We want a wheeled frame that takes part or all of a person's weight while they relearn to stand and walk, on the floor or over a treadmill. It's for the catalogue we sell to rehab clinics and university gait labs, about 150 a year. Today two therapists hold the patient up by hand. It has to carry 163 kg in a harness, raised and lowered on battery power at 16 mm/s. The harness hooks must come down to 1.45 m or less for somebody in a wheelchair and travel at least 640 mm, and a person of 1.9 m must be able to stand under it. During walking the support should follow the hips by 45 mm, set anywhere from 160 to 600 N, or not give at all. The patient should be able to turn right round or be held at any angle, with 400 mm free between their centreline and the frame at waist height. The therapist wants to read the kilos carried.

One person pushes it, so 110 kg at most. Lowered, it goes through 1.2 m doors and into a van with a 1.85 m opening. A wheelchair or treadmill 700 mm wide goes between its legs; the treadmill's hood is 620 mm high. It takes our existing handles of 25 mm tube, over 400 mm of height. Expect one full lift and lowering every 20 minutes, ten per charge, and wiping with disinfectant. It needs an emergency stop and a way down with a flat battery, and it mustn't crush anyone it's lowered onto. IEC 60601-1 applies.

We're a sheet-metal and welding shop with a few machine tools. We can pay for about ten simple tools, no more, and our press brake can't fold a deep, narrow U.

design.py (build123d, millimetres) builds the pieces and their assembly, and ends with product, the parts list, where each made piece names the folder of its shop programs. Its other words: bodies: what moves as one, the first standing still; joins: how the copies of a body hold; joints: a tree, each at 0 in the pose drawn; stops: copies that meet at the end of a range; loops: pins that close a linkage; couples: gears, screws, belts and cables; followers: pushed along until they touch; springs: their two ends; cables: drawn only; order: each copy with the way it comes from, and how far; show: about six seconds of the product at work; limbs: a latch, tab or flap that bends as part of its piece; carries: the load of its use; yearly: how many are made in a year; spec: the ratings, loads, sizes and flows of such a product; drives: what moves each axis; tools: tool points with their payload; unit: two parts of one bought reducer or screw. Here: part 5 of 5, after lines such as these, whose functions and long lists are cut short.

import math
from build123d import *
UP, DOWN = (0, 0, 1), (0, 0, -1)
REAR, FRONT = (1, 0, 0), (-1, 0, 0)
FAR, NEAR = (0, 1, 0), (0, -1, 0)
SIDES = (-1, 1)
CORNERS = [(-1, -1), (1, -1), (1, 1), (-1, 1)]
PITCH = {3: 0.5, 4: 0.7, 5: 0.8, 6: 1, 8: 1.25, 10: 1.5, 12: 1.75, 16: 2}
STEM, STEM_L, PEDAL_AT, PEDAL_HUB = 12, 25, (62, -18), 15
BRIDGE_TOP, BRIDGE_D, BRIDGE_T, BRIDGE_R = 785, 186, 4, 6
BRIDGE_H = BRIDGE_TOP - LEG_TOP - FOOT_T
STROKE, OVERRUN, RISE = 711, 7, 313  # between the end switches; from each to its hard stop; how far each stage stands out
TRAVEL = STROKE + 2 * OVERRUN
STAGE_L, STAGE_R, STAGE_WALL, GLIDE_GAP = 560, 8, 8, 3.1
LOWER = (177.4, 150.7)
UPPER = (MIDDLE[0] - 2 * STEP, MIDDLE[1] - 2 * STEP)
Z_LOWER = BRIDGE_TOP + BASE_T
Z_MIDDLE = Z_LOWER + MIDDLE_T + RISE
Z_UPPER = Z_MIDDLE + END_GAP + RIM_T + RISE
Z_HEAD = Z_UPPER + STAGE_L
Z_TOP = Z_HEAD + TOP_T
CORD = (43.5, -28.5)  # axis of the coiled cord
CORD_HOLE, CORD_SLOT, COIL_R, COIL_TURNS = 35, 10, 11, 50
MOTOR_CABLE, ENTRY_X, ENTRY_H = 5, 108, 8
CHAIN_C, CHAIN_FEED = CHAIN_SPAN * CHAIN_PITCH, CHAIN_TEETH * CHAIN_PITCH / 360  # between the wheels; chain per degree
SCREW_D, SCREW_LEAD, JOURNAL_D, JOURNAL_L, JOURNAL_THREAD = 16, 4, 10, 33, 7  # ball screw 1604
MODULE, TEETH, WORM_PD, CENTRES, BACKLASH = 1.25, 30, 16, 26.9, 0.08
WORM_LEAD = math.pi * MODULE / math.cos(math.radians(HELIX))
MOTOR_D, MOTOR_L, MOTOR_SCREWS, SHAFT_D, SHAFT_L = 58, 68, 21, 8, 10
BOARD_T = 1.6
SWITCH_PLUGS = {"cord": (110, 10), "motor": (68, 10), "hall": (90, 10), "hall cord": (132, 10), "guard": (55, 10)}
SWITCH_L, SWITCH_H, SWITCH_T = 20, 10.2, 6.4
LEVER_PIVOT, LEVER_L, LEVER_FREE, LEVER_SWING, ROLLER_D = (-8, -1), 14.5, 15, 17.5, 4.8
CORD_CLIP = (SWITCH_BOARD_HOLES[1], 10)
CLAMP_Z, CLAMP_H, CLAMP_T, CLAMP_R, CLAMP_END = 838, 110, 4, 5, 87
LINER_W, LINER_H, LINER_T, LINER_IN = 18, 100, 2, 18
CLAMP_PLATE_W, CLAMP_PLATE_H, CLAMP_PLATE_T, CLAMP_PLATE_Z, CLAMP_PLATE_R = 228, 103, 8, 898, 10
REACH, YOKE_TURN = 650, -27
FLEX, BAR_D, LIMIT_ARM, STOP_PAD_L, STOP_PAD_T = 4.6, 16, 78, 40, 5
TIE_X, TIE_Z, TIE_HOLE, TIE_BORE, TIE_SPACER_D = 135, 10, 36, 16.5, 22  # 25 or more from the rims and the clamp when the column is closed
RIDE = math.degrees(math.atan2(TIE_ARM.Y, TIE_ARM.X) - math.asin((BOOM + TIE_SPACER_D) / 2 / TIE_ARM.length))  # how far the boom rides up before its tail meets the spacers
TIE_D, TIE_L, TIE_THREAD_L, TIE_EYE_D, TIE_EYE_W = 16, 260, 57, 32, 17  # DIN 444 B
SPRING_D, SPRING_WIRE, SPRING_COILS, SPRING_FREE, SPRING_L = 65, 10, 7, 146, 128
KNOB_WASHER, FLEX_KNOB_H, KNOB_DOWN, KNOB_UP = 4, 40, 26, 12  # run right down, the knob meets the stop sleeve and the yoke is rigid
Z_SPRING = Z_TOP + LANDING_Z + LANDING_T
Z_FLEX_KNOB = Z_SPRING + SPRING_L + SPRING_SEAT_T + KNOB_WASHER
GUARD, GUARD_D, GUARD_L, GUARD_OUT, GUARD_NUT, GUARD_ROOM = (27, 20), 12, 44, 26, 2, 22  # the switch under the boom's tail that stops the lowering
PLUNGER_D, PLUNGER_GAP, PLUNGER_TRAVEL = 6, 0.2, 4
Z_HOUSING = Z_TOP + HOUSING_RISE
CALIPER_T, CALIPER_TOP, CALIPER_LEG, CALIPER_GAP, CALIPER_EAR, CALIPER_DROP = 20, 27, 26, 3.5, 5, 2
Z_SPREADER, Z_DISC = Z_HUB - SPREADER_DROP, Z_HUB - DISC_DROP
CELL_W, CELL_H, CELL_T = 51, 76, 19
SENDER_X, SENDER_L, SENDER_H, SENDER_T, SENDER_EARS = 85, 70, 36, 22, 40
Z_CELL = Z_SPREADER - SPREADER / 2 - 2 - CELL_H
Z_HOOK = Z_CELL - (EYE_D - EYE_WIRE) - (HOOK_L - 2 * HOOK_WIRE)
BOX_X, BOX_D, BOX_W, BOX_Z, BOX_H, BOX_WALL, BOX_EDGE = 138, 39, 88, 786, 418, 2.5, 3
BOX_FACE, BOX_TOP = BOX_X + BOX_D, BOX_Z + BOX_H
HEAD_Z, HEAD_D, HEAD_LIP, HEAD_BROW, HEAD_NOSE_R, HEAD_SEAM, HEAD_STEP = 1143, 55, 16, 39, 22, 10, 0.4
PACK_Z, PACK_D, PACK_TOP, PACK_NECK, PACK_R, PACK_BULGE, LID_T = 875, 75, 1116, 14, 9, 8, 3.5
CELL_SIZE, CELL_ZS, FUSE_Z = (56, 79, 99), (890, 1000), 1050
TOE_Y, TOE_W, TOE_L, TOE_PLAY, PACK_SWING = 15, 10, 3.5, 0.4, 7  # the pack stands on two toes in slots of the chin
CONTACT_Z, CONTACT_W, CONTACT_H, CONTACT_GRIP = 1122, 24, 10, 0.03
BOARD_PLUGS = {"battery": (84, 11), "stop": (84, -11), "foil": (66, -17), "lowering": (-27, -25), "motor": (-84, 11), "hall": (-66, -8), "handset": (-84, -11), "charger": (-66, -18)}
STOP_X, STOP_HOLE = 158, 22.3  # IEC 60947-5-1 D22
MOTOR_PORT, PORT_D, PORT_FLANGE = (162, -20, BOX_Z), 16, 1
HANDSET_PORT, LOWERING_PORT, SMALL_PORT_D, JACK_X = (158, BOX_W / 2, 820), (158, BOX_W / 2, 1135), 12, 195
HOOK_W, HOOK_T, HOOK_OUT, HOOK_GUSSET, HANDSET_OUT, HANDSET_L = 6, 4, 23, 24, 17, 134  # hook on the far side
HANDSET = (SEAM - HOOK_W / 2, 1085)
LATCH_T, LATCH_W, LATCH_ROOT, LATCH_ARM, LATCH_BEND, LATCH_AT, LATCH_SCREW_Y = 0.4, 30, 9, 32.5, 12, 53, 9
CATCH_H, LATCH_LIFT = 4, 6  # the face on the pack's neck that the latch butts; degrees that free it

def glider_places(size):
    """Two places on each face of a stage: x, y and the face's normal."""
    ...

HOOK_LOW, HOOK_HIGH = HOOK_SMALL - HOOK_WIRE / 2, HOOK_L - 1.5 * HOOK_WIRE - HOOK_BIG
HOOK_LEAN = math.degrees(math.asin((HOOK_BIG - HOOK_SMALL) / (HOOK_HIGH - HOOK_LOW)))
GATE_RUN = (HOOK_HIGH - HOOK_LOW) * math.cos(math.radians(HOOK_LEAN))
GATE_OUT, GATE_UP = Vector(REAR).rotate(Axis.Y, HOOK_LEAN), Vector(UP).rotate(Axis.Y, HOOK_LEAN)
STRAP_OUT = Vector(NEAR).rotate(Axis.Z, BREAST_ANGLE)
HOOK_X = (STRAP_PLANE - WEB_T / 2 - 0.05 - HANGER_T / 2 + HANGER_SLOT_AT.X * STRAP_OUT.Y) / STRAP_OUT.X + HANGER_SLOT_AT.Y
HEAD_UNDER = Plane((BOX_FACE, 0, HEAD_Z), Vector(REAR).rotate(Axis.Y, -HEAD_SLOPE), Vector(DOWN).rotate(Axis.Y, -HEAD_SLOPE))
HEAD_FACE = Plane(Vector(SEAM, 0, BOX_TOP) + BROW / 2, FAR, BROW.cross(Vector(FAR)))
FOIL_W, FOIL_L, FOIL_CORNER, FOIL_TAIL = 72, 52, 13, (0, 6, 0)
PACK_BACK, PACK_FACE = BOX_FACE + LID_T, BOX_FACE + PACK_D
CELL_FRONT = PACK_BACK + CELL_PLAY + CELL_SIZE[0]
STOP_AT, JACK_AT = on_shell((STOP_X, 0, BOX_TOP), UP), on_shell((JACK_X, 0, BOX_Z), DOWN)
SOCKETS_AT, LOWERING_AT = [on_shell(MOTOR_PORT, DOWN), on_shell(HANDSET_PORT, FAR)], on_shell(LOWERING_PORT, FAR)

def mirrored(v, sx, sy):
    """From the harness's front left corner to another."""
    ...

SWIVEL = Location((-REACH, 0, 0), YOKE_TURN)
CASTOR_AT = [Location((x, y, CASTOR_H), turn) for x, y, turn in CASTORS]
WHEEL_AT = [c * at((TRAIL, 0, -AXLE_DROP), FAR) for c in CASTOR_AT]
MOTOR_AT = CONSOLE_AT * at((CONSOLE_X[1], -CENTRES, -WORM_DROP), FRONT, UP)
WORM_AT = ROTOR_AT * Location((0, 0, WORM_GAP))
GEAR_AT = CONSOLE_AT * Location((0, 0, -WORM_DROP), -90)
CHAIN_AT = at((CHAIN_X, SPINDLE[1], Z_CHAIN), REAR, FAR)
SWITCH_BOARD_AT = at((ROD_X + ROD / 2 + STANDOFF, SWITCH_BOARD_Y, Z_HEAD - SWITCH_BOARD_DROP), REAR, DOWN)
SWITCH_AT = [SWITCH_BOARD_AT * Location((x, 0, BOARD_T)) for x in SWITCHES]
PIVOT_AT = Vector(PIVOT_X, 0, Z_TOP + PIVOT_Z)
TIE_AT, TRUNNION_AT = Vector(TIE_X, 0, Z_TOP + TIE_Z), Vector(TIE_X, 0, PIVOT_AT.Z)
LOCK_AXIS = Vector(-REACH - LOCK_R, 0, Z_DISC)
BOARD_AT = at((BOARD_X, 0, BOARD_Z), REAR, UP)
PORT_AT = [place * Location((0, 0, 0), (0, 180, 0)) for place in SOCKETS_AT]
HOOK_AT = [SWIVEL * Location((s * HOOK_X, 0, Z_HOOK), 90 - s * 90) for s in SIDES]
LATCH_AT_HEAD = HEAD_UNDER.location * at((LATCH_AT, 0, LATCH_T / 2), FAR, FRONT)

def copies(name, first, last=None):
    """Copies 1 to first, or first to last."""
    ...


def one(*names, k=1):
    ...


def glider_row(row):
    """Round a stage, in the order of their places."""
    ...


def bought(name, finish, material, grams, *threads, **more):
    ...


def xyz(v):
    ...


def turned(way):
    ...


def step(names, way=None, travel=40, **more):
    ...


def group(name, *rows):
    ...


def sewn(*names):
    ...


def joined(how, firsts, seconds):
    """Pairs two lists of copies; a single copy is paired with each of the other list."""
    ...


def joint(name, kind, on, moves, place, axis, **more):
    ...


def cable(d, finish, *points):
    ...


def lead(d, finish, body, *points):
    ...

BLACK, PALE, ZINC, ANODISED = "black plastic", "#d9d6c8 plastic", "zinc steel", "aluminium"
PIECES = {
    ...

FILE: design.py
    "Rim sleeve": bought("spacer sleeve 6.2 x 8 x 2.5", ZINC, "steel", 0.4),
    "Tie spacer": bought("spacer sleeve 16.5 x 22 x 25", ZINC, "steel", 33),
    "Stop sleeve": bought("spacer sleeve 17 x 25 x 92", ZINC, "steel", 190),
    "Knob washer": bought("needle thrust bearing AXK 1730 with both its washers, 17 x 30 x 4", "steel", "bearing steel 100Cr6", 12),
    "Cord clip": bought("P-clip for 5 mm cable", "white plastic", "PA6", 0.3),
    "Board spacer": bought("spacer sleeve 3.2 x 6 x 3", "white plastic", "PA6", 0.1),
    "Cross pin": bought("spring pin ISO 8752 5 x 30", "blackened steel", "spring steel", 3),
    **{name: {"bought": size} for name, size in {
        "Leg nut": "ISO7040 M8", "Leg washer": "ISO7089 M8", "Column bolt": "ISO4017 M8x20", "Port screw": "ISO10642 M6x30",
        "Rim screw": "ISO7380 M6x16", "Rod screw": "ISO10642 M8x25", "Plate screw": "ISO10642 M5x20", "Nut screw": "ISO4762 M5x20", "Motor screw": "ISO4762 M5x55",
        "Worm screw": "ISO4026 M4x4", "Board screw": "ISO7045 M3x10", "Stop pin": "ISO2338 8x30", "Axle clip": "DIN6799 12", "Pivot nut": "ISO7040 M12",
        "Pivot washer": "ISO7089 M12", "Anchor clip": "DIN6799 3.2", "Jaw screw": "ISO4762 M6x20", "Swivel nut": "ISO7040 M16", "Cell bolt": "ISO4017 M10x60",
        "Bolt washer": "ISO7089 M10", "Sender screw": "ISO7380 M3x6", "Post bolt": "ISO7380 M6x45", "Box screw": "ISO7380 M5x12", "Box insert": "INSERT M5x9.5",
        "Case screw": "TAPPING 2.9x9.5", "Latch screw": "TAPPING 2.9x6.5"}.items()},
}

HARNESS = {"Belt hanger": 2, "Overhead strap": 4, "Strap adjuster": 4, "Front pad": 2, "Back pad": 1, "Arm pad": 2, "Front belt": 6, "Back belt": 3, "Elastic band": 2, "Facing": 2,
           "Strap sleeve": 4, "Ladder lock": 6, "Buckle socket": 7, "Buckle plug": 7, "Buckle tab": 4, "Drop strap": 4, "Thigh cuff": 2, "Cuff band": 4, "Cuff tab": 2}
CASTOR_PARTS = ("Castor head", "Castor fork", "Castor pedal", "Castor wheel", "Castor tyre")
BODIES = {
    "frame": ["Bridge-1"],
    **{f"fork {k}": one("Castor fork", k=k) for k in range(1, 5)},
    **{f"pedal {k}": one("Castor pedal", k=k) for k in range(1, 5)},
    **{f"wheel {k}": one("Castor wheel", "Castor tyre", k=k) for k in range(1, 5)},
    "middle": one("Middle plate", "Middle stage", "Middle rim", "Cord bush", "Carrier", "Carrier shoe", "Chain axle", "Axle clip", "Idler axle", "Trip rod", "Spindle nut", "Safety nut") + copies("Chain", 2)
    + glider_row(1) + glider_row(4) + [c for name in ("Port screw", "Rim screw", "Rim sleeve") for c in copies(name, 5, 8)] + copies("Plate screw", 4) + copies("Nut screw", 4),
    "upper": one("Upper stage", "Top plate", "Pull rod", "Switch board", "Cord clip", "Console", "Spindle bearing outer", "Brake spring", "Spindle thrust seat", "Bearing cap", "Cap bush", "Motor",
                 "Worm bearing outer", "Yoke plate", "Stop bar", "Pivot pin", "Tie pin", "Guard switch") + one("Chain fork", "Rod screw", "Spindle thrust seat", k=2) + copies("Anchor pin", 3, 4) + copies("Anchor clip", 3, 4)
    + glider_row(2) + copies("Port screw", 9, 12) + copies("Plate screw", 5, 9) + copies("Board spacer", 4) + copies("Board screw", 4) + copies("Column bolt", 5, 8) + copies("Leg washer", 13, 16)
    + [c for name in ("End switch", "Motor screw", "Cheek", "Guard nut", "Pivot washer", "Pivot nut", "Tie spacer") for c in copies(name, 2)],
    "spindle": one("Spindle", "Spindle bearing inner", "Worm wheel", "Bearing nut", "Stop washer") + copies("Spindle thrust race", 2) + ["Column bolt-9"],
    "worm": one("Motor rotor", "Worm", "Worm screw", "Worm bearing inner"),
    **{f"chain wheel {k}": one("Chain wheel", k=k) for k in (1, 2)},
    **{f"lever {k}": one("Switch lever", k=k) for k in (1, 2)},
    "clamp": one("Clamp bracket", "Clamp plate") + copies("Clamp liner", 8) + copies("Clamp knob", 4)
    + [c for name in ("Handle socket", "Tube nut", "Draw boss", "Lock boss", "Grip tube", "Foam grip", "Grip plug", "Lock knob", "Ring pin") for c in copies(name, 2)],
    "boom": one("Boom tail", "Boom riser", "Boom nose", "Stop pad", "Pivot sleeve", "Swivel housing", "Lock arm", "Swivel thrust seat", "Swivel cap")
    + [c for name in ("Knee plate", "Boom plug", "Pivot bush", "Swivel bush") for c in copies(name, 2)],
    "tie rod": ["Tie rod-1"],
    "trunnion": ["Trunnion-1"],
    "spring seat": one("Spring seat", "Stop sleeve", "Flex spring"),
    "guard plunger": ["Guard plunger-1"],
    "flex knob": one("Flex knob", "Knob washer", "Spring cap"),
    "caliper": one("Lock caliper", "Lock jaw", "Lock lining") + copies("Jaw screw", 2),
    "puck": ["Lock puck-1"],
    "swivel lock": ["Lock knob-3"],
    "spreader": one("Swivel shaft", "Swivel thrust race", "Spreader hub", "Lock disc", "Spreader", "Cross pin", "Swivel nut", "Nut cap", "Scale sender") + copies("Bolt washer", 4)
    + [c for name in ("Spreader plug", "Load cell", "Cell sleeve", "Cell bolt", "Sender screw", "Eye bolt", "Snap hook", "Hook gate") for c in copies(name, 2)] + [c for name, n in HARNESS.items() for c in copies(name, n)],
    "stop head": ["Stop head-1"],
    "lowering head": ["Lowering head-1"],
}

LEFT_RIGHT = [1, 2, 2, 1]  # the side of each corner
JOINS = [
    *joined("weld", "Bridge-1", one("Column seat", "Post pad", "Closing plate") + copies("Foot plate", 2)),
    *joined("weld", copies("Leg", 2), copies("Castor boss", 4)),
    *joined("weld", copies("Leg", 2), copies("Leg stud", 8)),  # stud welds
    *joined("weld", one("Push rod", "Pull rod"), copies("Chain fork", 2)),
    *joined("weld", "Clamp bracket-1", copies("Handle socket", 2) + copies("Draw boss", 2)),
    *[j for name in ("Tube nut", "Lock boss", "Grip tube") for j in joined("weld", copies("Handle socket", 2), copies(name, 2))],
    *[j for name in one("Yoke plate", "Stop bar") for j in joined("weld", name, copies("Cheek", 2))],
    *joined("weld", "Boom tail-1", one("Knee plate", "Pivot sleeve", "Stop pad")),
    *joined("weld", "Boom riser-1", copies("Knee plate", 2)),
    *joined("weld", "Boom nose-1", ["Knee plate-2", "Swivel housing-1"]),
    *joined("weld", "Swivel housing-1", "Lock arm-1"),
    *joined("weld", "Spreader hub-1", one("Spreader", "Lock disc")),
    *joined("press", ["Leg-1", "Leg-2"], copies("Leg plug", 4)),
    *joined("press", one("Boom tail", "Boom nose"), copies("Boom plug", 2)),
    *joined("press", "Spreader-1", copies("Spreader plug", 2)),
    *joined("press", "Post-1", copies("Post plug", 2)),
    *joined("press", "Swivel nut-1", "Nut cap-1"),
    *[j for name in ("Foam grip", "Grip plug") for j in joined("press", copies("Grip tube", 2), copies(name, 2))],
    # Gliders, pins, bushes and bearings
    *[j for name in ("Glider", "Side glider") for j in joined("press", one("Middle stage", "Upper stage", "Lower stage", "Middle stage"), copies(name, 16))],
    *joined("press", one("Carrier", "Chain fork", "Middle plate"), one("Carrier shoe", "Fork button", "Cord bush")),
    *joined("press", "Push rod-1", "Stop pin-1"),
    *joined("press", one("Spindle", "Worm", "Bearing cap"), one("Spindle bearing inner", "Worm bearing inner", "Cap bush")),
    *joined("press", "Pivot sleeve-1", copies("Pivot bush", 2)),
    *joined("press", "Swivel housing-1", copies("Swivel bush", 2) + ["Swivel cap-1"]),
    *joined("press", "Swivel shaft-1", "Cross pin-1"),
    *joined("snap", ["Chain axle-1", *copies("Anchor pin", 4)], ["Axle clip-1", *copies("Anchor clip", 4)]),
    *joined("snap", copies("Handle socket", 2), copies("Ring pin", 2)),
    *joined("glue", "Clamp bracket-1", copies("Clamp liner", 2) + copies("Clamp liner", 5, 8)),
    *joined("glue", "Clamp plate-1", copies("Clamp liner", 3, 4)),
    *joined("solder", "Switch board-1", copies("End switch", 2)),
    *joined("glue", "Lock jaw-1", "Lock lining-1"),
    *joined("rests", one("Stop sleeve", "Flex spring"), "Spring seat-1"),
    *joined("magnet", "Bridge-1", copies("Display magnet", 2)),
    # Control box
    *joined("press", "Box back-1", copies("Box insert", 2)),  # knurled, and set hot
    *joined("press", one("Box socket", "Handset socket"), one("Box plug", "Handset plug")),  # plugged in, and held by their own catches
    *joined("press", one("Box front", "Battery lid"), one("Pack plug", "Pack socket")),  # they snap into the walls by barbs of their own
    *joined("glue", one("Box front", "Box back"), one("Key foil", "Rating plate")),
    *joined("glue", copies("Battery pad", 2) * 2, ["Battery lid-1"] * 2 + copies("Battery", 2)),
    *joined("rests", "Handset-1", "Box back-1"),
    *joined("linked", copies("Eye bolt", 2), copies("Snap hook", 2)),
    *joined("linked", copies("Snap hook", 2), copies("Belt hanger", 2)),
    *[j for name in ("Overhead strap", "Buckle tab") for j in joined("sew", copies("Strap sleeve", 4), copies(name, 4))],
    *[j for k, name in enumerate(("Overhead strap", "Strap sleeve", "Buckle tab"), 1)
      for j in joined("sew", copies("Front belt", 2 * k - 1, 2 * k) + [f"Back belt-{k}"] * 2, copies(name, 4))],
    *joined("tie", copies("Overhead strap", 4) + copies("Drop strap", 4), copies("Strap adjuster", 4) + copies("Buckle plug", 4, 7)),
    *joined("sew", copies("Front pad", 2), copies("Arm pad", 2)),
    *joined("sew", copies("Front pad", 2) * 3, copies("Front belt", 6)),
    *joined("sew", "Back pad-1", copies("Back belt", 3) + copies("Elastic band", 2)),
    *[j for name in copies("Elastic band", 2) for j in joined("sew", name, copies("Front pad", 2))],
    *joined("sew", copies("Facing", 2) * 3, copies("Front belt", 6)),
    *joined("sew", copies("Front belt", 6), copies("Ladder lock", 6)),
    *joined("sew", copies("Front belt", 6), [c for k in (1, 2, 3) for c in one("Buckle socket", "Buckle plug", k=k)]),
    *joined("sew", copies("Buckle tab", 4), copies("Buckle socket", 4, 7)),
    *joined("sew", copies("Thigh cuff", 2) * 2, copies("Cuff band", 4)),
    *joined("sew", copies("Thigh cuff", 2), copies("Cuff tab", 2)),
    *[j for high in (0, 2) for j in joined("sew", [f"Cuff band-{k + high}" for k in LEFT_RIGHT], copies("Drop strap", 4))],
]

HANDLE_RANGE = [BRIDGE_TOP - CLAMP_Z, Z_LOWER + STAGE_L - CLAMP_PLATE_Z - LINER_H / 2]
KNOB_RANGE = [360 * travel / PITCH[TIE_D] for travel in (-KNOB_DOWN, KNOB_UP)]
JOINTS = [
    # The end switches stop the lift after 711 mm; its range runs on to the hard stops behind them
    joint("lift", "slide", "frame", "upper", (0, 0, Z_UPPER), UP, range=[-2 * RISE, TRAVEL - 2 * RISE]),
    joint("stage", "slide", "frame", "middle", (0, 0, Z_MIDDLE), UP, range=[-RISE, TRAVEL / 2 - RISE]),
    joint("spindle", "hinge", "upper", "spindle", GEAR_AT.position, UP),
    joint("worm", "hinge", "upper", "worm", WORM_AT.position, FRONT),
    *[joint(f"chain wheel {k + 1}", "hinge", "middle", f"chain wheel {k + 1}", CHAIN_AT.position + Vector(0, 0, k * CHAIN_C), REAR) for k in (0, 1)],
    *[joint(f"end switch {k}", "hinge", "upper", f"lever {k}", (place * Location((*LEVER_PIVOT, SWITCH_T / 2))).position, REAR, range=[0, LEVER_SWING]) for k, place in enumerate(SWITCH_AT, 1)],
    joint("flex", "hinge", "upper", "boom", PIVOT_AT, NEAR, range=[-RIDE, FLEX]),
    joint("tie", "hinge", "upper", "tie rod", TIE_AT, NEAR),
    joint("trunnion", "slide", "tie rod", "trunnion", TRUNNION_AT, UP),
    joint("spring seat", "slide", "tie rod", "spring seat", (TIE_X, 0, Z_SPRING), UP, range=[0, KNOB_DOWN]),
    joint("guard", "slide", "upper", "guard plunger", (*GUARD, Z_TOP + GUARD_OUT), DOWN, range=[0, PLUNGER_TRAVEL]),
    joint("flex knob", "screw", "tie rod", "flex knob", (TIE_X, 0, Z_FLEX_KNOB), UP, pitch=PITCH[TIE_D], range=KNOB_RANGE),
    joint("swivel", "hinge", "boom", "spreader", (-REACH, 0, Z_HOUSING), UP, holds_by=["Lock puck-1", "Lock disc-1"], after={"swivel lock": 720}),
    joint("caliper", "slide", "boom", "caliper", LOCK_AXIS, UP, range=[-CALIPER_DROP, 0], holds_by=["Lock lining-1", "Lock disc-1"], after={"swivel lock": 720}),
    joint("puck", "slide", "caliper", "puck", LOCK_AXIS, UP, range=[0, CALIPER_DROP]),
    joint("swivel lock", "screw", "caliper", "swivel lock", LOCK_AXIS, UP, pitch=PITCH[8], range=[0, 720]),
    joint("handle", "slide", "frame", "clamp", (0, 0, CLAMP_Z), UP, range=HANDLE_RANGE, holds_by=["Clamp liner-3", "Lower stage-1"]),
    joint("stop", "slide", "frame", "stop head", STOP_AT.position, -STOP_AT.z_axis.direction, range=[0, 4], holds_by=["Stop head-1", "Stop button-1"]),
    joint("lowering", "slide", "frame", "lowering head", LOWERING_AT.position, -LOWERING_AT.z_axis.direction, range=[0, 1.5], holds_by=["Lowering head-1", "Lowering button-1"]),
    *[joint(f"castor {k}", "hinge", "frame", f"fork {k}", place.position, UP) for k, place in enumerate(CASTOR_AT, 1)],
    # A pedal locks its castor's wheel and swivel, inside the bought unit
    *[joint(f"brake {k}", "hinge", f"fork {k}", f"pedal {k}", (place * Location((PEDAL_AT[0], 0, PEDAL_AT[1]))).position, place.y_axis.direction, range=[0, 15],
            holds_by=one("Castor pedal", "Castor fork", k=k)) for k, place in enumerate(CASTOR_AT, 1)],
    *[joint(f"wheel {k}", "hinge", f"fork {k}", f"wheel {k}", place.position, place.z_axis.direction) for k, place in enumerate(WHEEL_AT, 1)],
]


def from_each(names, ways, travel):
    return [step(name, way, travel) for name, way in zip(names, ways)]


def gliders(row, sign):
    """Eight of them, from outside a stage or from inside it."""
    return from_each(glider_row(row), [Vector(n) * sign for _, _, n in glider_places(UPPER)], 12)


ACROSS = [NEAR, FAR]
FRAME_ORDER = [
    step("Bridge-1"), step("Column seat-1", DOWN, 100), step("Post pad-1", FRONT, 15), step("Closing plate-1", DOWN, BRIDGE_H), step(copies("Foot plate", 2), DOWN),
    *[row for k in (1, 2) for row in (
        group(f"leg {k}", step(f"Leg-{k}"), step(copies("Castor boss", 2 * k - 1, 2 * k), DOWN, 50), step(copies("Leg stud", 4 * k - 3, 4 * k), UP, 10),
              *from_each(copies("Leg plug", 2 * k - 1, 2 * k), [FRONT, REAR] if k == 1 else [REAR, FRONT], 20), *[step(one(*CASTOR_PARTS, k=c), DOWN) for c in (2 * k - 1, 2 * k)]),
        step(f"@leg {k}", DOWN))],
    step(copies("Leg washer", 8), UP, 20), step(copies("Leg nut", 8), UP, 20),
]
GEAR_ORDER = [
    group("gear", step("Console-1"), step(one("Worm bearing inner", "Worm bearing outer"), REAR, 60), step(one("Spindle bearing inner", "Spindle bearing outer"), UP, 80),
          step("Brake spring-1", UP, 70), step("Worm wheel-1", UP, 70),
          group("motor", step(one("Motor", "Motor rotor")), step("Worm-1", FRONT, 15), step("Worm screw-1", (WORM_AT * Location(REAR)).position - WORM_AT.position, 10)),
          step("@motor", REAR, 55, lead=round(WORM_LEAD, 4), at=xyz(WORM_AT.position)), step(copies("Motor screw", 2), FRONT, 60)),
    step("@gear", UP, 80), step(one("Spindle thrust race", "Spindle thrust seat"), UP), group("cap", step("Bearing cap-1"), step("Cap bush-1", DOWN, 20)), step("@cap", UP, 35),
    step(one("Spindle thrust race", "Spindle thrust seat", k=2), UP, 25), step("Bearing nut-1", UP, 15),
]
COLUMN_ORDER = group(
    "column", step("Middle plate-1"), step("Cord bush-1", UP, 10),
    group("carrier", step("Carrier-1"), step(copies("Chain wheel", 2), REAR), *[step(name, in_place="threaded") for name in copies("Chain", 2)], step("Chain axle-1", REAR, 75), step("Axle clip-1", UP, 25), step("Idler axle-1", REAR),
          group("push rod", step("Push rod-1"), step("Chain fork-1", NEAR), step("Fork button-1", FRONT, 10)), step("@push rod", NEAR), step(copies("Anchor pin", 2), REAR, 50), step(copies("Anchor clip", 2), NEAR, 15),
          group("pull rod", step("Pull rod-1"), step("Chain fork-2", FAR)), step("@pull rod", FAR), step(copies("Anchor pin", 3, 4), REAR, 50), step(copies("Anchor clip", 3, 4), FAR, 15),
          group("ball screw", step(one("Spindle", "Spindle nut", "Safety nut")), step("Stop washer-1", DOWN, 10), step("Column bolt-9", DOWN, 25)),  # the nuts never leave their screw
          step("Carrier shoe-1", FRONT, 10), step("@ball screw", UP, 120), step("Trip rod-1", UP, 20), step(copies("Nut screw", 4), UP, 25)),
    step("@carrier", UP, 400), step(copies("Plate screw", 4), DOWN, 25), step("Stop pin-1", NEAR, 35),
    group("switches", step("Switch board-1"), step(one("End switch", "Switch lever"), REAR, 10), step(one("End switch", "Switch lever", k=2), REAR, 10)),
    step(copies("Board spacer", 4), FAR, 30), step("@switches", FAR), step("Cord clip-1", REAR, 15), step(copies("Board screw", 4), REAR, 15),
    *GEAR_ORDER,
    group("upper stage", step("Upper stage-1"), *gliders(2, 1)), step("@upper stage", UP, 600), step("Plate screw-9", FAR, 25),
    group("middle stage", step("Middle stage-1"), *gliders(1, 1), *gliders(4, -1)), step("@middle stage", UP, 900), step(copies("Port screw", 5, 8), DOWN),
    group("lower stage", step("Lower stage-1"), *gliders(3, -1)), step("@lower stage", UP, 1250),
    group("base", step("Base plate-1"), step("Cord rod-1", UP, 10), step("Port screw-13", DOWN)), step("@base", DOWN, 500), step(copies("Port screw", 4), DOWN), step("Rod screw-1", DOWN), step("Column plug-1", DOWN),
    *[row for name, first in (("Lower rim-1", 1), ("Middle rim-1", 5)) for row in (
        step(name, UP, 700), step(copies("Rim sleeve", first, first + 3), UP, 10), step(copies("Rim screw", first, first + 3), UP, 20))],
    group("top plate", step("Top plate-1"), group("guard", step(one("Guard switch", "Guard plunger")), step("Guard nut-1", DOWN, 10)), step("@guard", DOWN, 50), step("Guard nut-2", UP, 40)),
    step("@top plate", UP), step(copies("Port screw", 9, 12) + copies("Plate screw", 5, 8) + ["Rod screw-2"], UP))
CLAMP_ORDER = [
    group("clamp", step("Clamp bracket-1"), *[row for k, out in enumerate(ACROSS, 1) for row in (
        group(f"socket {k}", step(f"Handle socket-{k}"), step(f"Tube nut-{k}", REAR), step(f"Lock boss-{k}", UP, 10), step(f"Grip tube-{k}", out)),
        step(f"@socket {k}", out), step(f"Draw boss-{k}", out))],
        step(copies("Clamp liner", 2), REAR, 10), step(copies("Clamp liner", 5, 6), FAR, 10), step(copies("Clamp liner", 7, 8), NEAR, 10),
        *[row for name, travel in (("Foam grip", 150), ("Grip plug", 20), ("Ring pin", 50)) for row in from_each(copies(name, 2), ACROSS, travel)], step(copies("Lock knob", 2), UP, 25)),
    step("@clamp", FRONT, 200),
    group("clamp plate", step("Clamp plate-1"), step(copies("Clamp liner", 3, 4), FRONT, 10)), step("@clamp plate", REAR), step(copies("Clamp knob", 4), REAR),
]
YOKE_ORDER = [
    group("mount", step("Yoke plate-1"), step(copies("Cheek", 2), UP, 10), step("Stop bar-1", NEAR, 90)), step("@mount", UP), step(copies("Leg washer", 13, 16), UP, 10), step(copies("Column bolt", 5, 8), UP, 25),
    group("boom", step("Boom tail-1"), step("Stop pad-1", UP, 10), step("Pivot sleeve-1", NEAR, 70),
          *[step(name, FRONT) for name in ("Knee plate-1", "Boom riser-1", "Knee plate-2", "Boom nose-1")], step("Swivel housing-1", UP, 120), step("Lock arm-1", DOWN, 20),
          *from_each(copies("Boom plug", 2), [REAR, FRONT], 20), *from_each(copies("Pivot bush", 2), ACROSS, 20), *from_each(copies("Swivel bush", 2), [DOWN, UP], 50), step("Trunnion-1", NEAR, 70)),
    step("@boom", FRONT, 300), step("Pivot pin-1", NEAR, 120), step("Tie rod-1", DOWN, 285), step(copies("Tie spacer", 2), DOWN), step("Tie pin-1", NEAR, 120),
    step(copies("Pivot washer", 2), FAR), step(copies("Pivot nut", 2), FAR),
    step("Spring seat-1", UP, 210), step("Stop sleeve-1", UP, 180), step("Flex spring-1", UP, 180), step("Spring cap-1", UP, 50), step("Knob washer-1", UP), step("Flex knob-1", UP),
    step(one("Swivel thrust seat", "Swivel thrust race"), UP), step("Swivel shaft-1", UP, 210),
    group("spreader", step("Spreader-1"), step("Spreader hub-1", UP, 70), step("Lock disc-1", UP, 20),
          *[row for name, travel in (("Cell sleeve", 60), ("Spreader plug", 20)) for row in from_each(copies(name, 2), [turned(FRONT), turned(REAR)], travel)],
          step(copies("Bolt washer", 3, 4), UP, 10), step(copies("Cell bolt", 2), UP, 70), step(copies("Bolt washer", 2), DOWN, 25), step(copies("Load cell", 2), DOWN, 25), step(copies("Eye bolt", 2), DOWN, 25),
          step("Scale sender-1", turned(NEAR)), step(copies("Sender screw", 2), turned(NEAR), 15)),
    step("Lock caliper-1", UP, 30), step("Lock puck-1", DOWN, 10), step("@spreader", DOWN, 120), step("Swivel nut-1", DOWN), step("Nut cap-1", DOWN), step("Cross pin-1", turned(NEAR)), step("Swivel cap-1", UP, 15),
    group("jaw", step("Lock jaw-1"), step("Lock lining-1", UP, 10)), step("@jaw", DOWN, 15), step(copies("Jaw screw", 2), DOWN, 25), step("Lock knob-3", UP, 25),
]
CORNER_OUT = [turned(mirrored(STRAP_OUT, *c)) for c in CORNERS]


def hung(k):
    """Hook and hanger are each turned until the other's bar faces the open gate."""
    place = HOOK_AT[k - 1]
    out, across, gate_out = [(place * Location(v)).position - place.position for v in (REAR, NEAR, GATE_OUT)]
    return [step(f"Snap hook-{k}", turn={"at": xyz(place.position + Vector(0, 0, HOOK_HIGH)), "axis": xyz(across), "angle": 90 + HOOK_LEAN}, path=[xyz(-out * GATE_RUN / 2), [0, 0, -40]]),
            step(f"Belt hanger-{k}", turn={"at": xyz(place.position + Vector(0, 0, HOOK_LOW)), "axis": xyz(across), "angle": 90 - HOOK_LEAN},
                 path=[xyz(across.cross(gate_out) * GATE_RUN / 2), xyz(gate_out * 40)]),
            step(f"Hook gate-{k}", gate_out, 15)]


HARNESS_ORDER = [
    *hung(1), *hung(2), *from_each(copies("Strap adjuster", 4), CORNER_OUT, 20), *sewn(*copies("Overhead strap", 4)),
    *sewn(*copies("Front pad", 2), "Back pad-1", *copies("Arm pad", 2), *copies("Elastic band", 2)),
    *from_each(copies("Ladder lock", 6), [turned(FRONT), turned(REAR)] * 3, 20),
    *from_each([one("Buckle socket", "Buckle plug", k=k) for k in range(1, 8)], [turned(NEAR)] * 3 + CORNER_OUT, 20),
    *sewn(*copies("Front belt", 6), *copies("Back belt", 3), *copies("Facing", 2), *copies("Strap sleeve", 4), *copies("Buckle tab", 4),
          *copies("Drop strap", 4), *copies("Cuff band", 4), *copies("Thigh cuff", 2), *copies("Cuff tab", 2)),
]
BOX_ORDER = [
    group("box", step("Box back-1"), step(copies("Box insert", 2), FRONT, 15),
          *from_each(one("Box socket", "Handset socket", "Socket nut", "Panel nut"), [place.z_axis.direction for place in SOCKETS_AT + PORT_AT], 20),
          step(one("Lowering button", "Lowering head"), LOWERING_AT.z_axis.direction, 30), step("Panel nut-2", -LOWERING_AT.z_axis.direction, 25),
          step(one("Stop button", "Stop head"), STOP_AT.z_axis.direction, 60), step("Stop nut-1", path=[xyz(STOP_AT.z_axis.direction * -50), [40, 0, 0]]),
          step("Control board-1", REAR), step(copies("Case screw", 6), REAR),
          group("front", step("Box front-1"), step("Pack plug-1", FRONT, 15), step("Charge jack-1", JACK_AT.z_axis.direction, 20), step("Jack nut-1", -JACK_AT.z_axis.direction, 15),
                step("Key foil-1", HEAD_FACE.z_dir, 10), step("Battery latch-1", HEAD_UNDER.z_dir, 10), step(copies("Latch screw", 2), HEAD_UNDER.z_dir, 10)),
          step("@front", REAR), step(copies("Case screw", 7, 10), REAR), step("Rating plate-1", NEAR, 10)),
    group("post", step("Post-1"), step("Post sleeve-2", DOWN, 60), step("Post sleeve-1", DOWN), *from_each(copies("Post plug", 2), [DOWN, UP], 15), step("Box shelf-1", REAR), step("@box", REAR), step(copies("Box screw", 2), FRONT)),
    step(copies("Post spacer", 2), REAR, 20), step("@post", REAR, 60), step(copies("Post bolt", 2), REAR, 50),
    group("battery", step("Battery case-1"), step("Pack fuse-1", FRONT, 70), step(copies("Battery", 2), FRONT, 70),
          group("lid", step("Battery lid-1"), step("Pack socket-1", REAR, 10), step(copies("Battery pad", 2), REAR, 10)), step("@lid", FRONT, 15), step(copies("Case screw", 11, 14), FRONT, 15)),
    step("@battery", turn={"at": [PACK_BACK, 0, PACK_Z], "axis": list(FAR), "angle": PACK_SWING}, path=[xyz(Vector(0, 0, TOE_L + 1).rotate(Axis.Y, PACK_SWING)), [70, 0, 0]]),
    *from_each(one("Box plug", "Handset plug"), [place.z_axis.direction for place in SOCKETS_AT], 20), step("Handset-1", path=[[0, 0, 4], [0, 25, 0]]),
    group("display", step("Scale display-1"), step(copies("Display magnet", 2), REAR, 10)), step("@display", FRONT),
]


def on_board(place, plug, rise=8, aside=0, along=0):
    return (place * Location((plug[0] + along, plug[1] + aside, BOARD_T + rise))).position


def coil(centre, r, z0, z1, turns, start=0):
    return [Vector(*centre, z0 + (z1 - z0) * k / (6 * turns)) + Vector(r, 0).rotate(Axis.Z, start + 60 * k) for k in range(6 * turns + 1)]


def hung_in(points):
    """Each turn of the column's coiled cord goes with the stage nearest to it."""
    return [("frame" if p.Z < Z_MIDDLE - 100 else "middle" if p.Z < Z_UPPER - 30 else "upper", p) for p in points]


def on_spreader(*points):
    return [(SWIVEL * Location(p)).position for p in points]


TAB_X = CELL_FRONT - CELL_SIZE[0] / 2 + 17
TAB_ZS = [z + CELL_SIZE[2] + 5 for z in CELL_ZS]
RED, BLUE, WIRE = "red plastic", "#2848a0 plastic", 2.4  # 1.5 mm2
MOTOR_TAIL = MOTOR_AT * Location((-MOTOR_D / 2, 0, -MOTOR_L + 20))
# Rails
#   24 V, 15 A fuse: lower battery's plus > fuse > upper battery's minus; the two free poles > blade plug > the control board's only three-pole power plug > stop button > relays K1 and K2.
#   5 V: micropower regulator on the control board, after the stop button. The controller sleeps until a key is pressed, and switches the Hall sensors off: 0.1 mA at rest, 20 mA at work.
#   12 V, 20 mA: for the current limit and the gates of its transistors; it is on only while a relay's coil is.
#   29 V, 0.8 A: wall charger > jack > diode on the control board > batteries; the controller bars raising meanwhile.
#   3 V: the scale's transmitter and display have cells of their own, so that nothing crosses the swivel.
# Loads and inputs
#   Lift motor, 7.4 A rated, 2 minutes in 20: shunt > K1 and K2 (16 A) with a suppressor > motor socket > eight-core cable and coiled cord (2 x 1.0, 6 x 0.14 mm2) > switch board > motor.
#     Its return runs through a transistor under each relay. These ramp the current up, chop it at 9.6 A, and break it before a contact opens or if one welds; 3.3 ohm brake the motor with 6 A at most.
#   End switches: each in the return of one relay's coil (17 mA), by a core of the same cord. The guard switch under the boom is in series with the lower one, by a lead to the switch board.
#   Hall sensors: motor > switch board > the same cord > controller. The brake is a wrap spring that drags on the way down, and needs no output.
#   Stop button: breaks the 24 V of relays and motor. Handset and key foil: hold-to-run inputs of the controller, which drives the foil's lamp with the buzzer.
#   Lowering button: works the down relay past the controller, and cuts the up relay off. The end and guard switches and the current limit still act.
#     With no power at all, a cordless driver turns the motor's shaft through the upper stage's rear wall (300 mm in a minute), or the straps are let out at their adjusters.
#   Load cells: a four-core lead each to the transmitter on the spreader.
CABLES = [
    lead(MOTOR_CABLE, PALE, "frame", (*MOTOR_PORT[:2], BOX_Z - 34), (162, -20, 735), (159, -20, 694), (143, -21, 659), (120, -22, 646), (102, -23, 657), (99, -24, 684),
         (102, -25, 720), (ENTRY_X, CORD[1], 750), (ENTRY_X, CORD[1], BRIDGE_TOP - 16)),
    cable(MOTOR_CABLE, PALE, *hung_in([*[Vector(x, CORD[1], BRIDGE_TOP + ENTRY_H / 2) for x in (LOWER[0] / 2 + 12, 80, 66, 58)],
                                       *coil(CORD, COIL_R, Z_LOWER + 12, Z_HEAD - 290, COIL_TURNS, 30), Vector(55, 8, Z_HEAD - 286),
                                       *[on_board(SWITCH_BOARD_AT, CORD_CLIP, rise, along=along) for rise, along in ((14, 48), (4, 22), (3.55, 6), (3.55, -6))]])),
    *[lead(d, BLACK, "upper", on_board(SWITCH_BOARD_AT, CORD_CLIP, 3.55, along=-6), on_board(SWITCH_BOARD_AT, CORD_CLIP, 13, aside, -10), on_board(SWITCH_BOARD_AT, SWITCH_PLUGS[name], 20, aside / 2, 4),
           on_board(SWITCH_BOARD_AT, SWITCH_PLUGS[name], 6)) for name, d, aside in (("cord", 4, 8), ("hall cord", 3, 0))],
    *[lead(d, BLACK, "upper", MOTOR_TAIL.position + Vector(dx, 0), MOTOR_TAIL.position + Vector(dx, 0, -15), on_board(SWITCH_BOARD_AT, SWITCH_PLUGS[name], 24, -14, -18),
           on_board(SWITCH_BOARD_AT, SWITCH_PLUGS[name])) for name, d, dx in (("motor", 4.5, 0), ("hall", 3, 7))],
    lead(3, BLACK, "upper", (*GUARD, Z_TOP + GUARD_OUT - GUARD_L + 1), (GUARD[0] + 2, GUARD[1] + 2, Z_HEAD - 16), (40, 28, Z_HEAD - 26),
         *[on_board(SWITCH_BOARD_AT, SWITCH_PLUGS["guard"], rise, 6, along) for rise, along in ((16, -80), (16, -18))], on_board(SWITCH_BOARD_AT, SWITCH_PLUGS["guard"], 6)),
    lead(WIRE, RED, "frame", (TAB_X, -12, TAB_ZS[0]), (CELL_FRONT, -11, TAB_ZS[0]), (CELL_FRONT + 5, -5, TAB_ZS[0] + 12), (CELL_FRONT + 4, 0, FUSE_Z - 25), (CELL_FRONT + 4, 0, FUSE_Z - 14)),
    lead(WIRE, RED, "frame", (CELL_FRONT + 4, 0, FUSE_Z + 14), (CELL_FRONT + 4, 0, FUSE_Z + 25), (CELL_FRONT + 5, 8, TAB_ZS[1] - 14), (CELL_FRONT, 11, TAB_ZS[1] - 1), (TAB_X, 12, TAB_ZS[1])),

    lead(WIRE, RED, "frame", (TAB_X - 6, -12, TAB_ZS[1] - 1), (196, -9, TAB_ZS[1]), (186, -6, TAB_ZS[1] + 6), (PACK_BACK + 2, -6, CONTACT_Z)),
    lead(WIRE, BLACK, "frame", (TAB_X, 12, TAB_ZS[0]), (CELL_FRONT, 14, TAB_ZS[0]), (CELL_FRONT + 4, 17, TAB_ZS[0] + 12), (CELL_FRONT + 4, 17, FUSE_Z), (CELL_FRONT + 4, 17, TAB_ZS[1] - 14),
         (CELL_FRONT - 2, 18, TAB_ZS[1] - 1), (214, 18, TAB_ZS[1]), (198, 10, TAB_ZS[1] + 1), (186, 6, TAB_ZS[1] + 6), (PACK_BACK + 2, 6, CONTACT_Z)),
    *[lead(WIRE, colour, "frame", (BOX_FACE - 6, s * 6, CONTACT_Z), (163, s * 4 - 2, CONTACT_Z - 8), on_board(BOARD_AT, BOARD_PLUGS["battery"], 10, -s * 2.5, 30),
           on_board(BOARD_AT, BOARD_PLUGS["battery"], aside=-s * 4)) for s, colour in zip(SIDES, (RED, BLACK))],
    *[lead(WIRE, RED, "frame", (STOP_X, s * 5, BOX_TOP - 45), (STOP_X - 2, s * 4 + 3, HEAD_Z - 10), on_board(BOARD_AT, BOARD_PLUGS["stop"], 5, -s * 2.5, 40),
           on_board(BOARD_AT, BOARD_PLUGS["stop"], aside=-s * 2.5)) for s in SIDES],
    lead(3, BLACK, "frame", Vector(LOWERING_PORT) + Vector(0, -21), Vector(LOWERING_PORT) + Vector(0, -29, -6), on_board(BOARD_AT, BOARD_PLUGS["lowering"], 9, 5, 178),
         *[on_board(BOARD_AT, BOARD_PLUGS["lowering"], 11, 0, along) for along in (128, 25)], on_board(BOARD_AT, BOARD_PLUGS["lowering"])),
    *[lead(1, "#c9a23a plastic", "frame", *[HEAD_FACE.from_local_coords(Vector(FOIL_TAIL) + Vector(s * 2, 0, z)) for z in (0, -9)], (182, 14 + s * 2, HEAD_Z + 20), (169 - s * 2, 20, HEAD_Z),
           (166 - s * 2, 20, 1060), on_board(BOARD_AT, BOARD_PLUGS["foil"], along=-s * 2.5)) for s in SIDES],  # the tails of its keys and of its lamp
    *[lead(d, colour, "frame", (MOTOR_PORT[0], MOTOR_PORT[1] + dy, BOX_Z + 17), (MOTOR_PORT[0], MOTOR_PORT[1] + dy, BOX_Z + 40), on_board(BOARD_AT, BOARD_PLUGS[name], 14, aside, -18),
           on_board(BOARD_AT, BOARD_PLUGS[name], aside=aside)) for name, d, colour, dy, aside in (("motor", WIRE, BLUE, 5, -2.5), ("motor", WIRE, "brown plastic", 1, 2.5), ("hall", 3, BLACK, -4, 0))],
    lead(3, BLACK, "frame", Vector(HANDSET_PORT) + Vector(0, -17), Vector(HANDSET_PORT) + Vector(0, -27, 5), on_board(BOARD_AT, BOARD_PLUGS["handset"], 10, along=-20), on_board(BOARD_AT, BOARD_PLUGS["handset"])),
    *[lead(1.6, colour, "frame", (JACK_X, s * 2, BOX_Z + 12), (JACK_X - 3, s * 2 + 3, BOX_Z + 35), (172, 18 + s * 1.3, BOX_Z + 70), on_board(BOARD_AT, BOARD_PLUGS["charger"], aside=-s * 1.3))
      for s, colour in zip(SIDES, (BLACK, RED))],
    lead(4, PALE, "frame", Vector(HANDSET_PORT) + Vector(0, 34), Vector(HANDSET_PORT) + Vector(0, 48, 8), *coil((HANDSET[0], BOX_W / 2 + 26), 13, 850, 915, 7, 90),
         (HANDSET[0], BOX_W / 2 + 24, 932), (HANDSET[0], BOX_W / 2 + HANDSET_OUT, HANDSET[1] - HANDSET_L + 1)),
    *[lead(3.5, BLACK, "spreader", *on_spreader((s * (HOOK_X - CELL_W / 2), 0, Z_CELL + CELL_H / 2), (s * (HOOK_X - CELL_W / 2 - 18), -8, Z_CELL + CELL_H / 2 + 8), *way,
                                                (SENDER_X + s * 18, -31, Z_SPREADER - 32), (SENDER_X + s * 18, -31, Z_SPREADER - 17)))
      for s, way in zip(SIDES, ([(-115, -22, Z_SPREADER - 24), (-40, -24, Z_SPREADER - 20), (15, -26, Z_SPREADER - 26), (50, -30, Z_SPREADER - 42)], [(122, -26, Z_SPREADER - 48)]))],
]

product = {
    "name": "Mobile gait trainer with body-weight support",
    "yearly": 150,
    "pieces": PIECES,
    "bodies": BODIES,
    "joins": JOINS,
    "joints": JOINTS,
    "stops": [
        {"joint": "lift", "at": -2 * RISE, "between": ["Pull rod-1", "Middle plate-1"]},
        {"joint": "lift", "at": TRAVEL - 2 * RISE, "between": ["Stop washer-1", "Spindle nut-1"]},
        {"joint": "stage", "at": -RISE, "between": ["Middle plate-1", "Base plate-1"]},
        {"joint": "stage", "at": TRAVEL / 2 - RISE, "between": ["Middle plate-1", "Stop pin-1"]},
        {"joint": "flex", "at": -RIDE, "between": ["Boom tail-1", "Tie spacer-1"]},
        {"joint": "flex", "at": FLEX, "between": ["Stop pad-1", "Stop bar-1"]},
        {"joint": "spring seat", "at": 0, "between": ["Spring seat-1", "Cheek-1"]},
        {"joint": "caliper", "at": -CALIPER_DROP, "between": ["Lock caliper-1", "Lock arm-1"]},
        {"joint": "flex knob", "at": KNOB_RANGE[0], "between": ["Spring cap-1", "Stop sleeve-1"]},
        {"joint": "handle", "at": HANDLE_RANGE[0], "between": ["Clamp bracket-1", "Bridge-1"]},
        {"joint": "handle", "at": HANDLE_RANGE[1], "between": ["Clamp liner-3", "Lower rim-1"]},
    ],
    # The motor turns worm and spindle, whose nut pushes the middle stage away from the top plate; the lower chain, anchored to both other stages, doubles that, and the upper one draws the column shut.
    "couples": [
        {"follows": "chain wheel 1", "drive": "lift", "ratio": 0.5 / CHAIN_FEED, "between": ["Chain wheel-1", "Chain fork-2"], "belt": "Chain-1"},
        {"follows": "chain wheel 2", "drive": "lift", "ratio": 0.5 / CHAIN_FEED, "between": ["Chain wheel-2", "Chain fork-2"], "belt": "Chain-2"},
        {"follows": "stage", "drive": "chain wheel 1", "ratio": CHAIN_FEED, "between": ["Chain fork-1", "Chain wheel-1"], "belt": "Chain-1"},
        {"follows": "spindle", "drive": "stage", "ratio": 360 / SCREW_LEAD, "between": ["Spindle-1", "Spindle nut-1"], "unit": True},
        {"follows": "worm", "drive": "spindle", "ratio": TEETH, "between": ["Worm-1", "Worm wheel-1"]},
    ],
    "loops": [{"between": ["trunnion", "boom"], "at": xyz(TRUNNION_AT), "axis": list(NEAR)}],
    "limbs": [{"name": "latch", "of": "Battery latch-1", "box": [[LATCH_ROOT, -1, -LATCH_W], [LATCH_ROOT + LATCH_ARM + 1, LATCH_ARM, LATCH_W]],
               "at": xyz((LATCH_AT_HEAD * Location((LATCH_ROOT, 0, 0))).position), "axis": list(FAR), "range": [0, LATCH_LIFT]}],
    "followers": [{"joint": f"end switch {k}", "between": [f"Switch lever-{k}", "Trip rod-1"], "toward": -1} for k in (1, 2)] + [
        {"joint": name, "between": one(*pair), "toward": -1} for name, pair in (("spring seat", ("Spring seat", "Trunnion")), ("guard", ("Guard plunger", "Boom tail")), ("puck", ("Lock puck", "Lock disc")))],
    "springs": [{"copy": "Flex spring-1", "from": ["spring seat", [TIE_X, 0, Z_SPRING]], "to": ["flex knob", [TIE_X, 0, Z_SPRING + SPRING_L]]}],
    "cables": CABLES,
    # 0.35 N m at 3600 rpm through 30:1 (60%) and a lead of 4 (90%) gives 9 kN at 8 mm/s, which the chain makes 4.5 kN at 16 mm/s.
    # The worm locks itself at rest, and the drag brake alone would hold the load.
    "drives": [{"joint": "lift", "by": ["Motor-1", "Motor rotor-1"], "rated": 4500, "peak": 5500, "speed": 16, "brake": True}],
    "tools": [{"on": "Spreader-1", "at": [-REACH, 0, Z_HOOK], "payload_kg": 163}],
    "carries": [{"on": copies("Snap hook", 2), "newtons": 1600}],
    "spec": {"grams": 98800, "volts": 24},
    "order": [*FRAME_ORDER, COLUMN_ORDER, step("@column", UP), step(copies("Leg washer", 9, 12), DOWN, 100), step(copies("Column bolt", 4), DOWN, 100), *CLAMP_ORDER, *BOX_ORDER, *YOKE_ORDER, *HARNESS_ORDER],
    "show": [
        {"move": {"lift": -400}, "seconds": 1.5},
        {"move": {"lift": 40, "handle": 250, "swivel lock": 720}, "seconds": 2},
        {"move": {"swivel": -63, "flex": 3, "castor 1": 90, "castor 2": 90, "castor 3": -125, "castor 4": -105}, "seconds": 1.5},
        {"move": {"flex": 0.5, "lift": 0}, "seconds": 1},
    ],
}
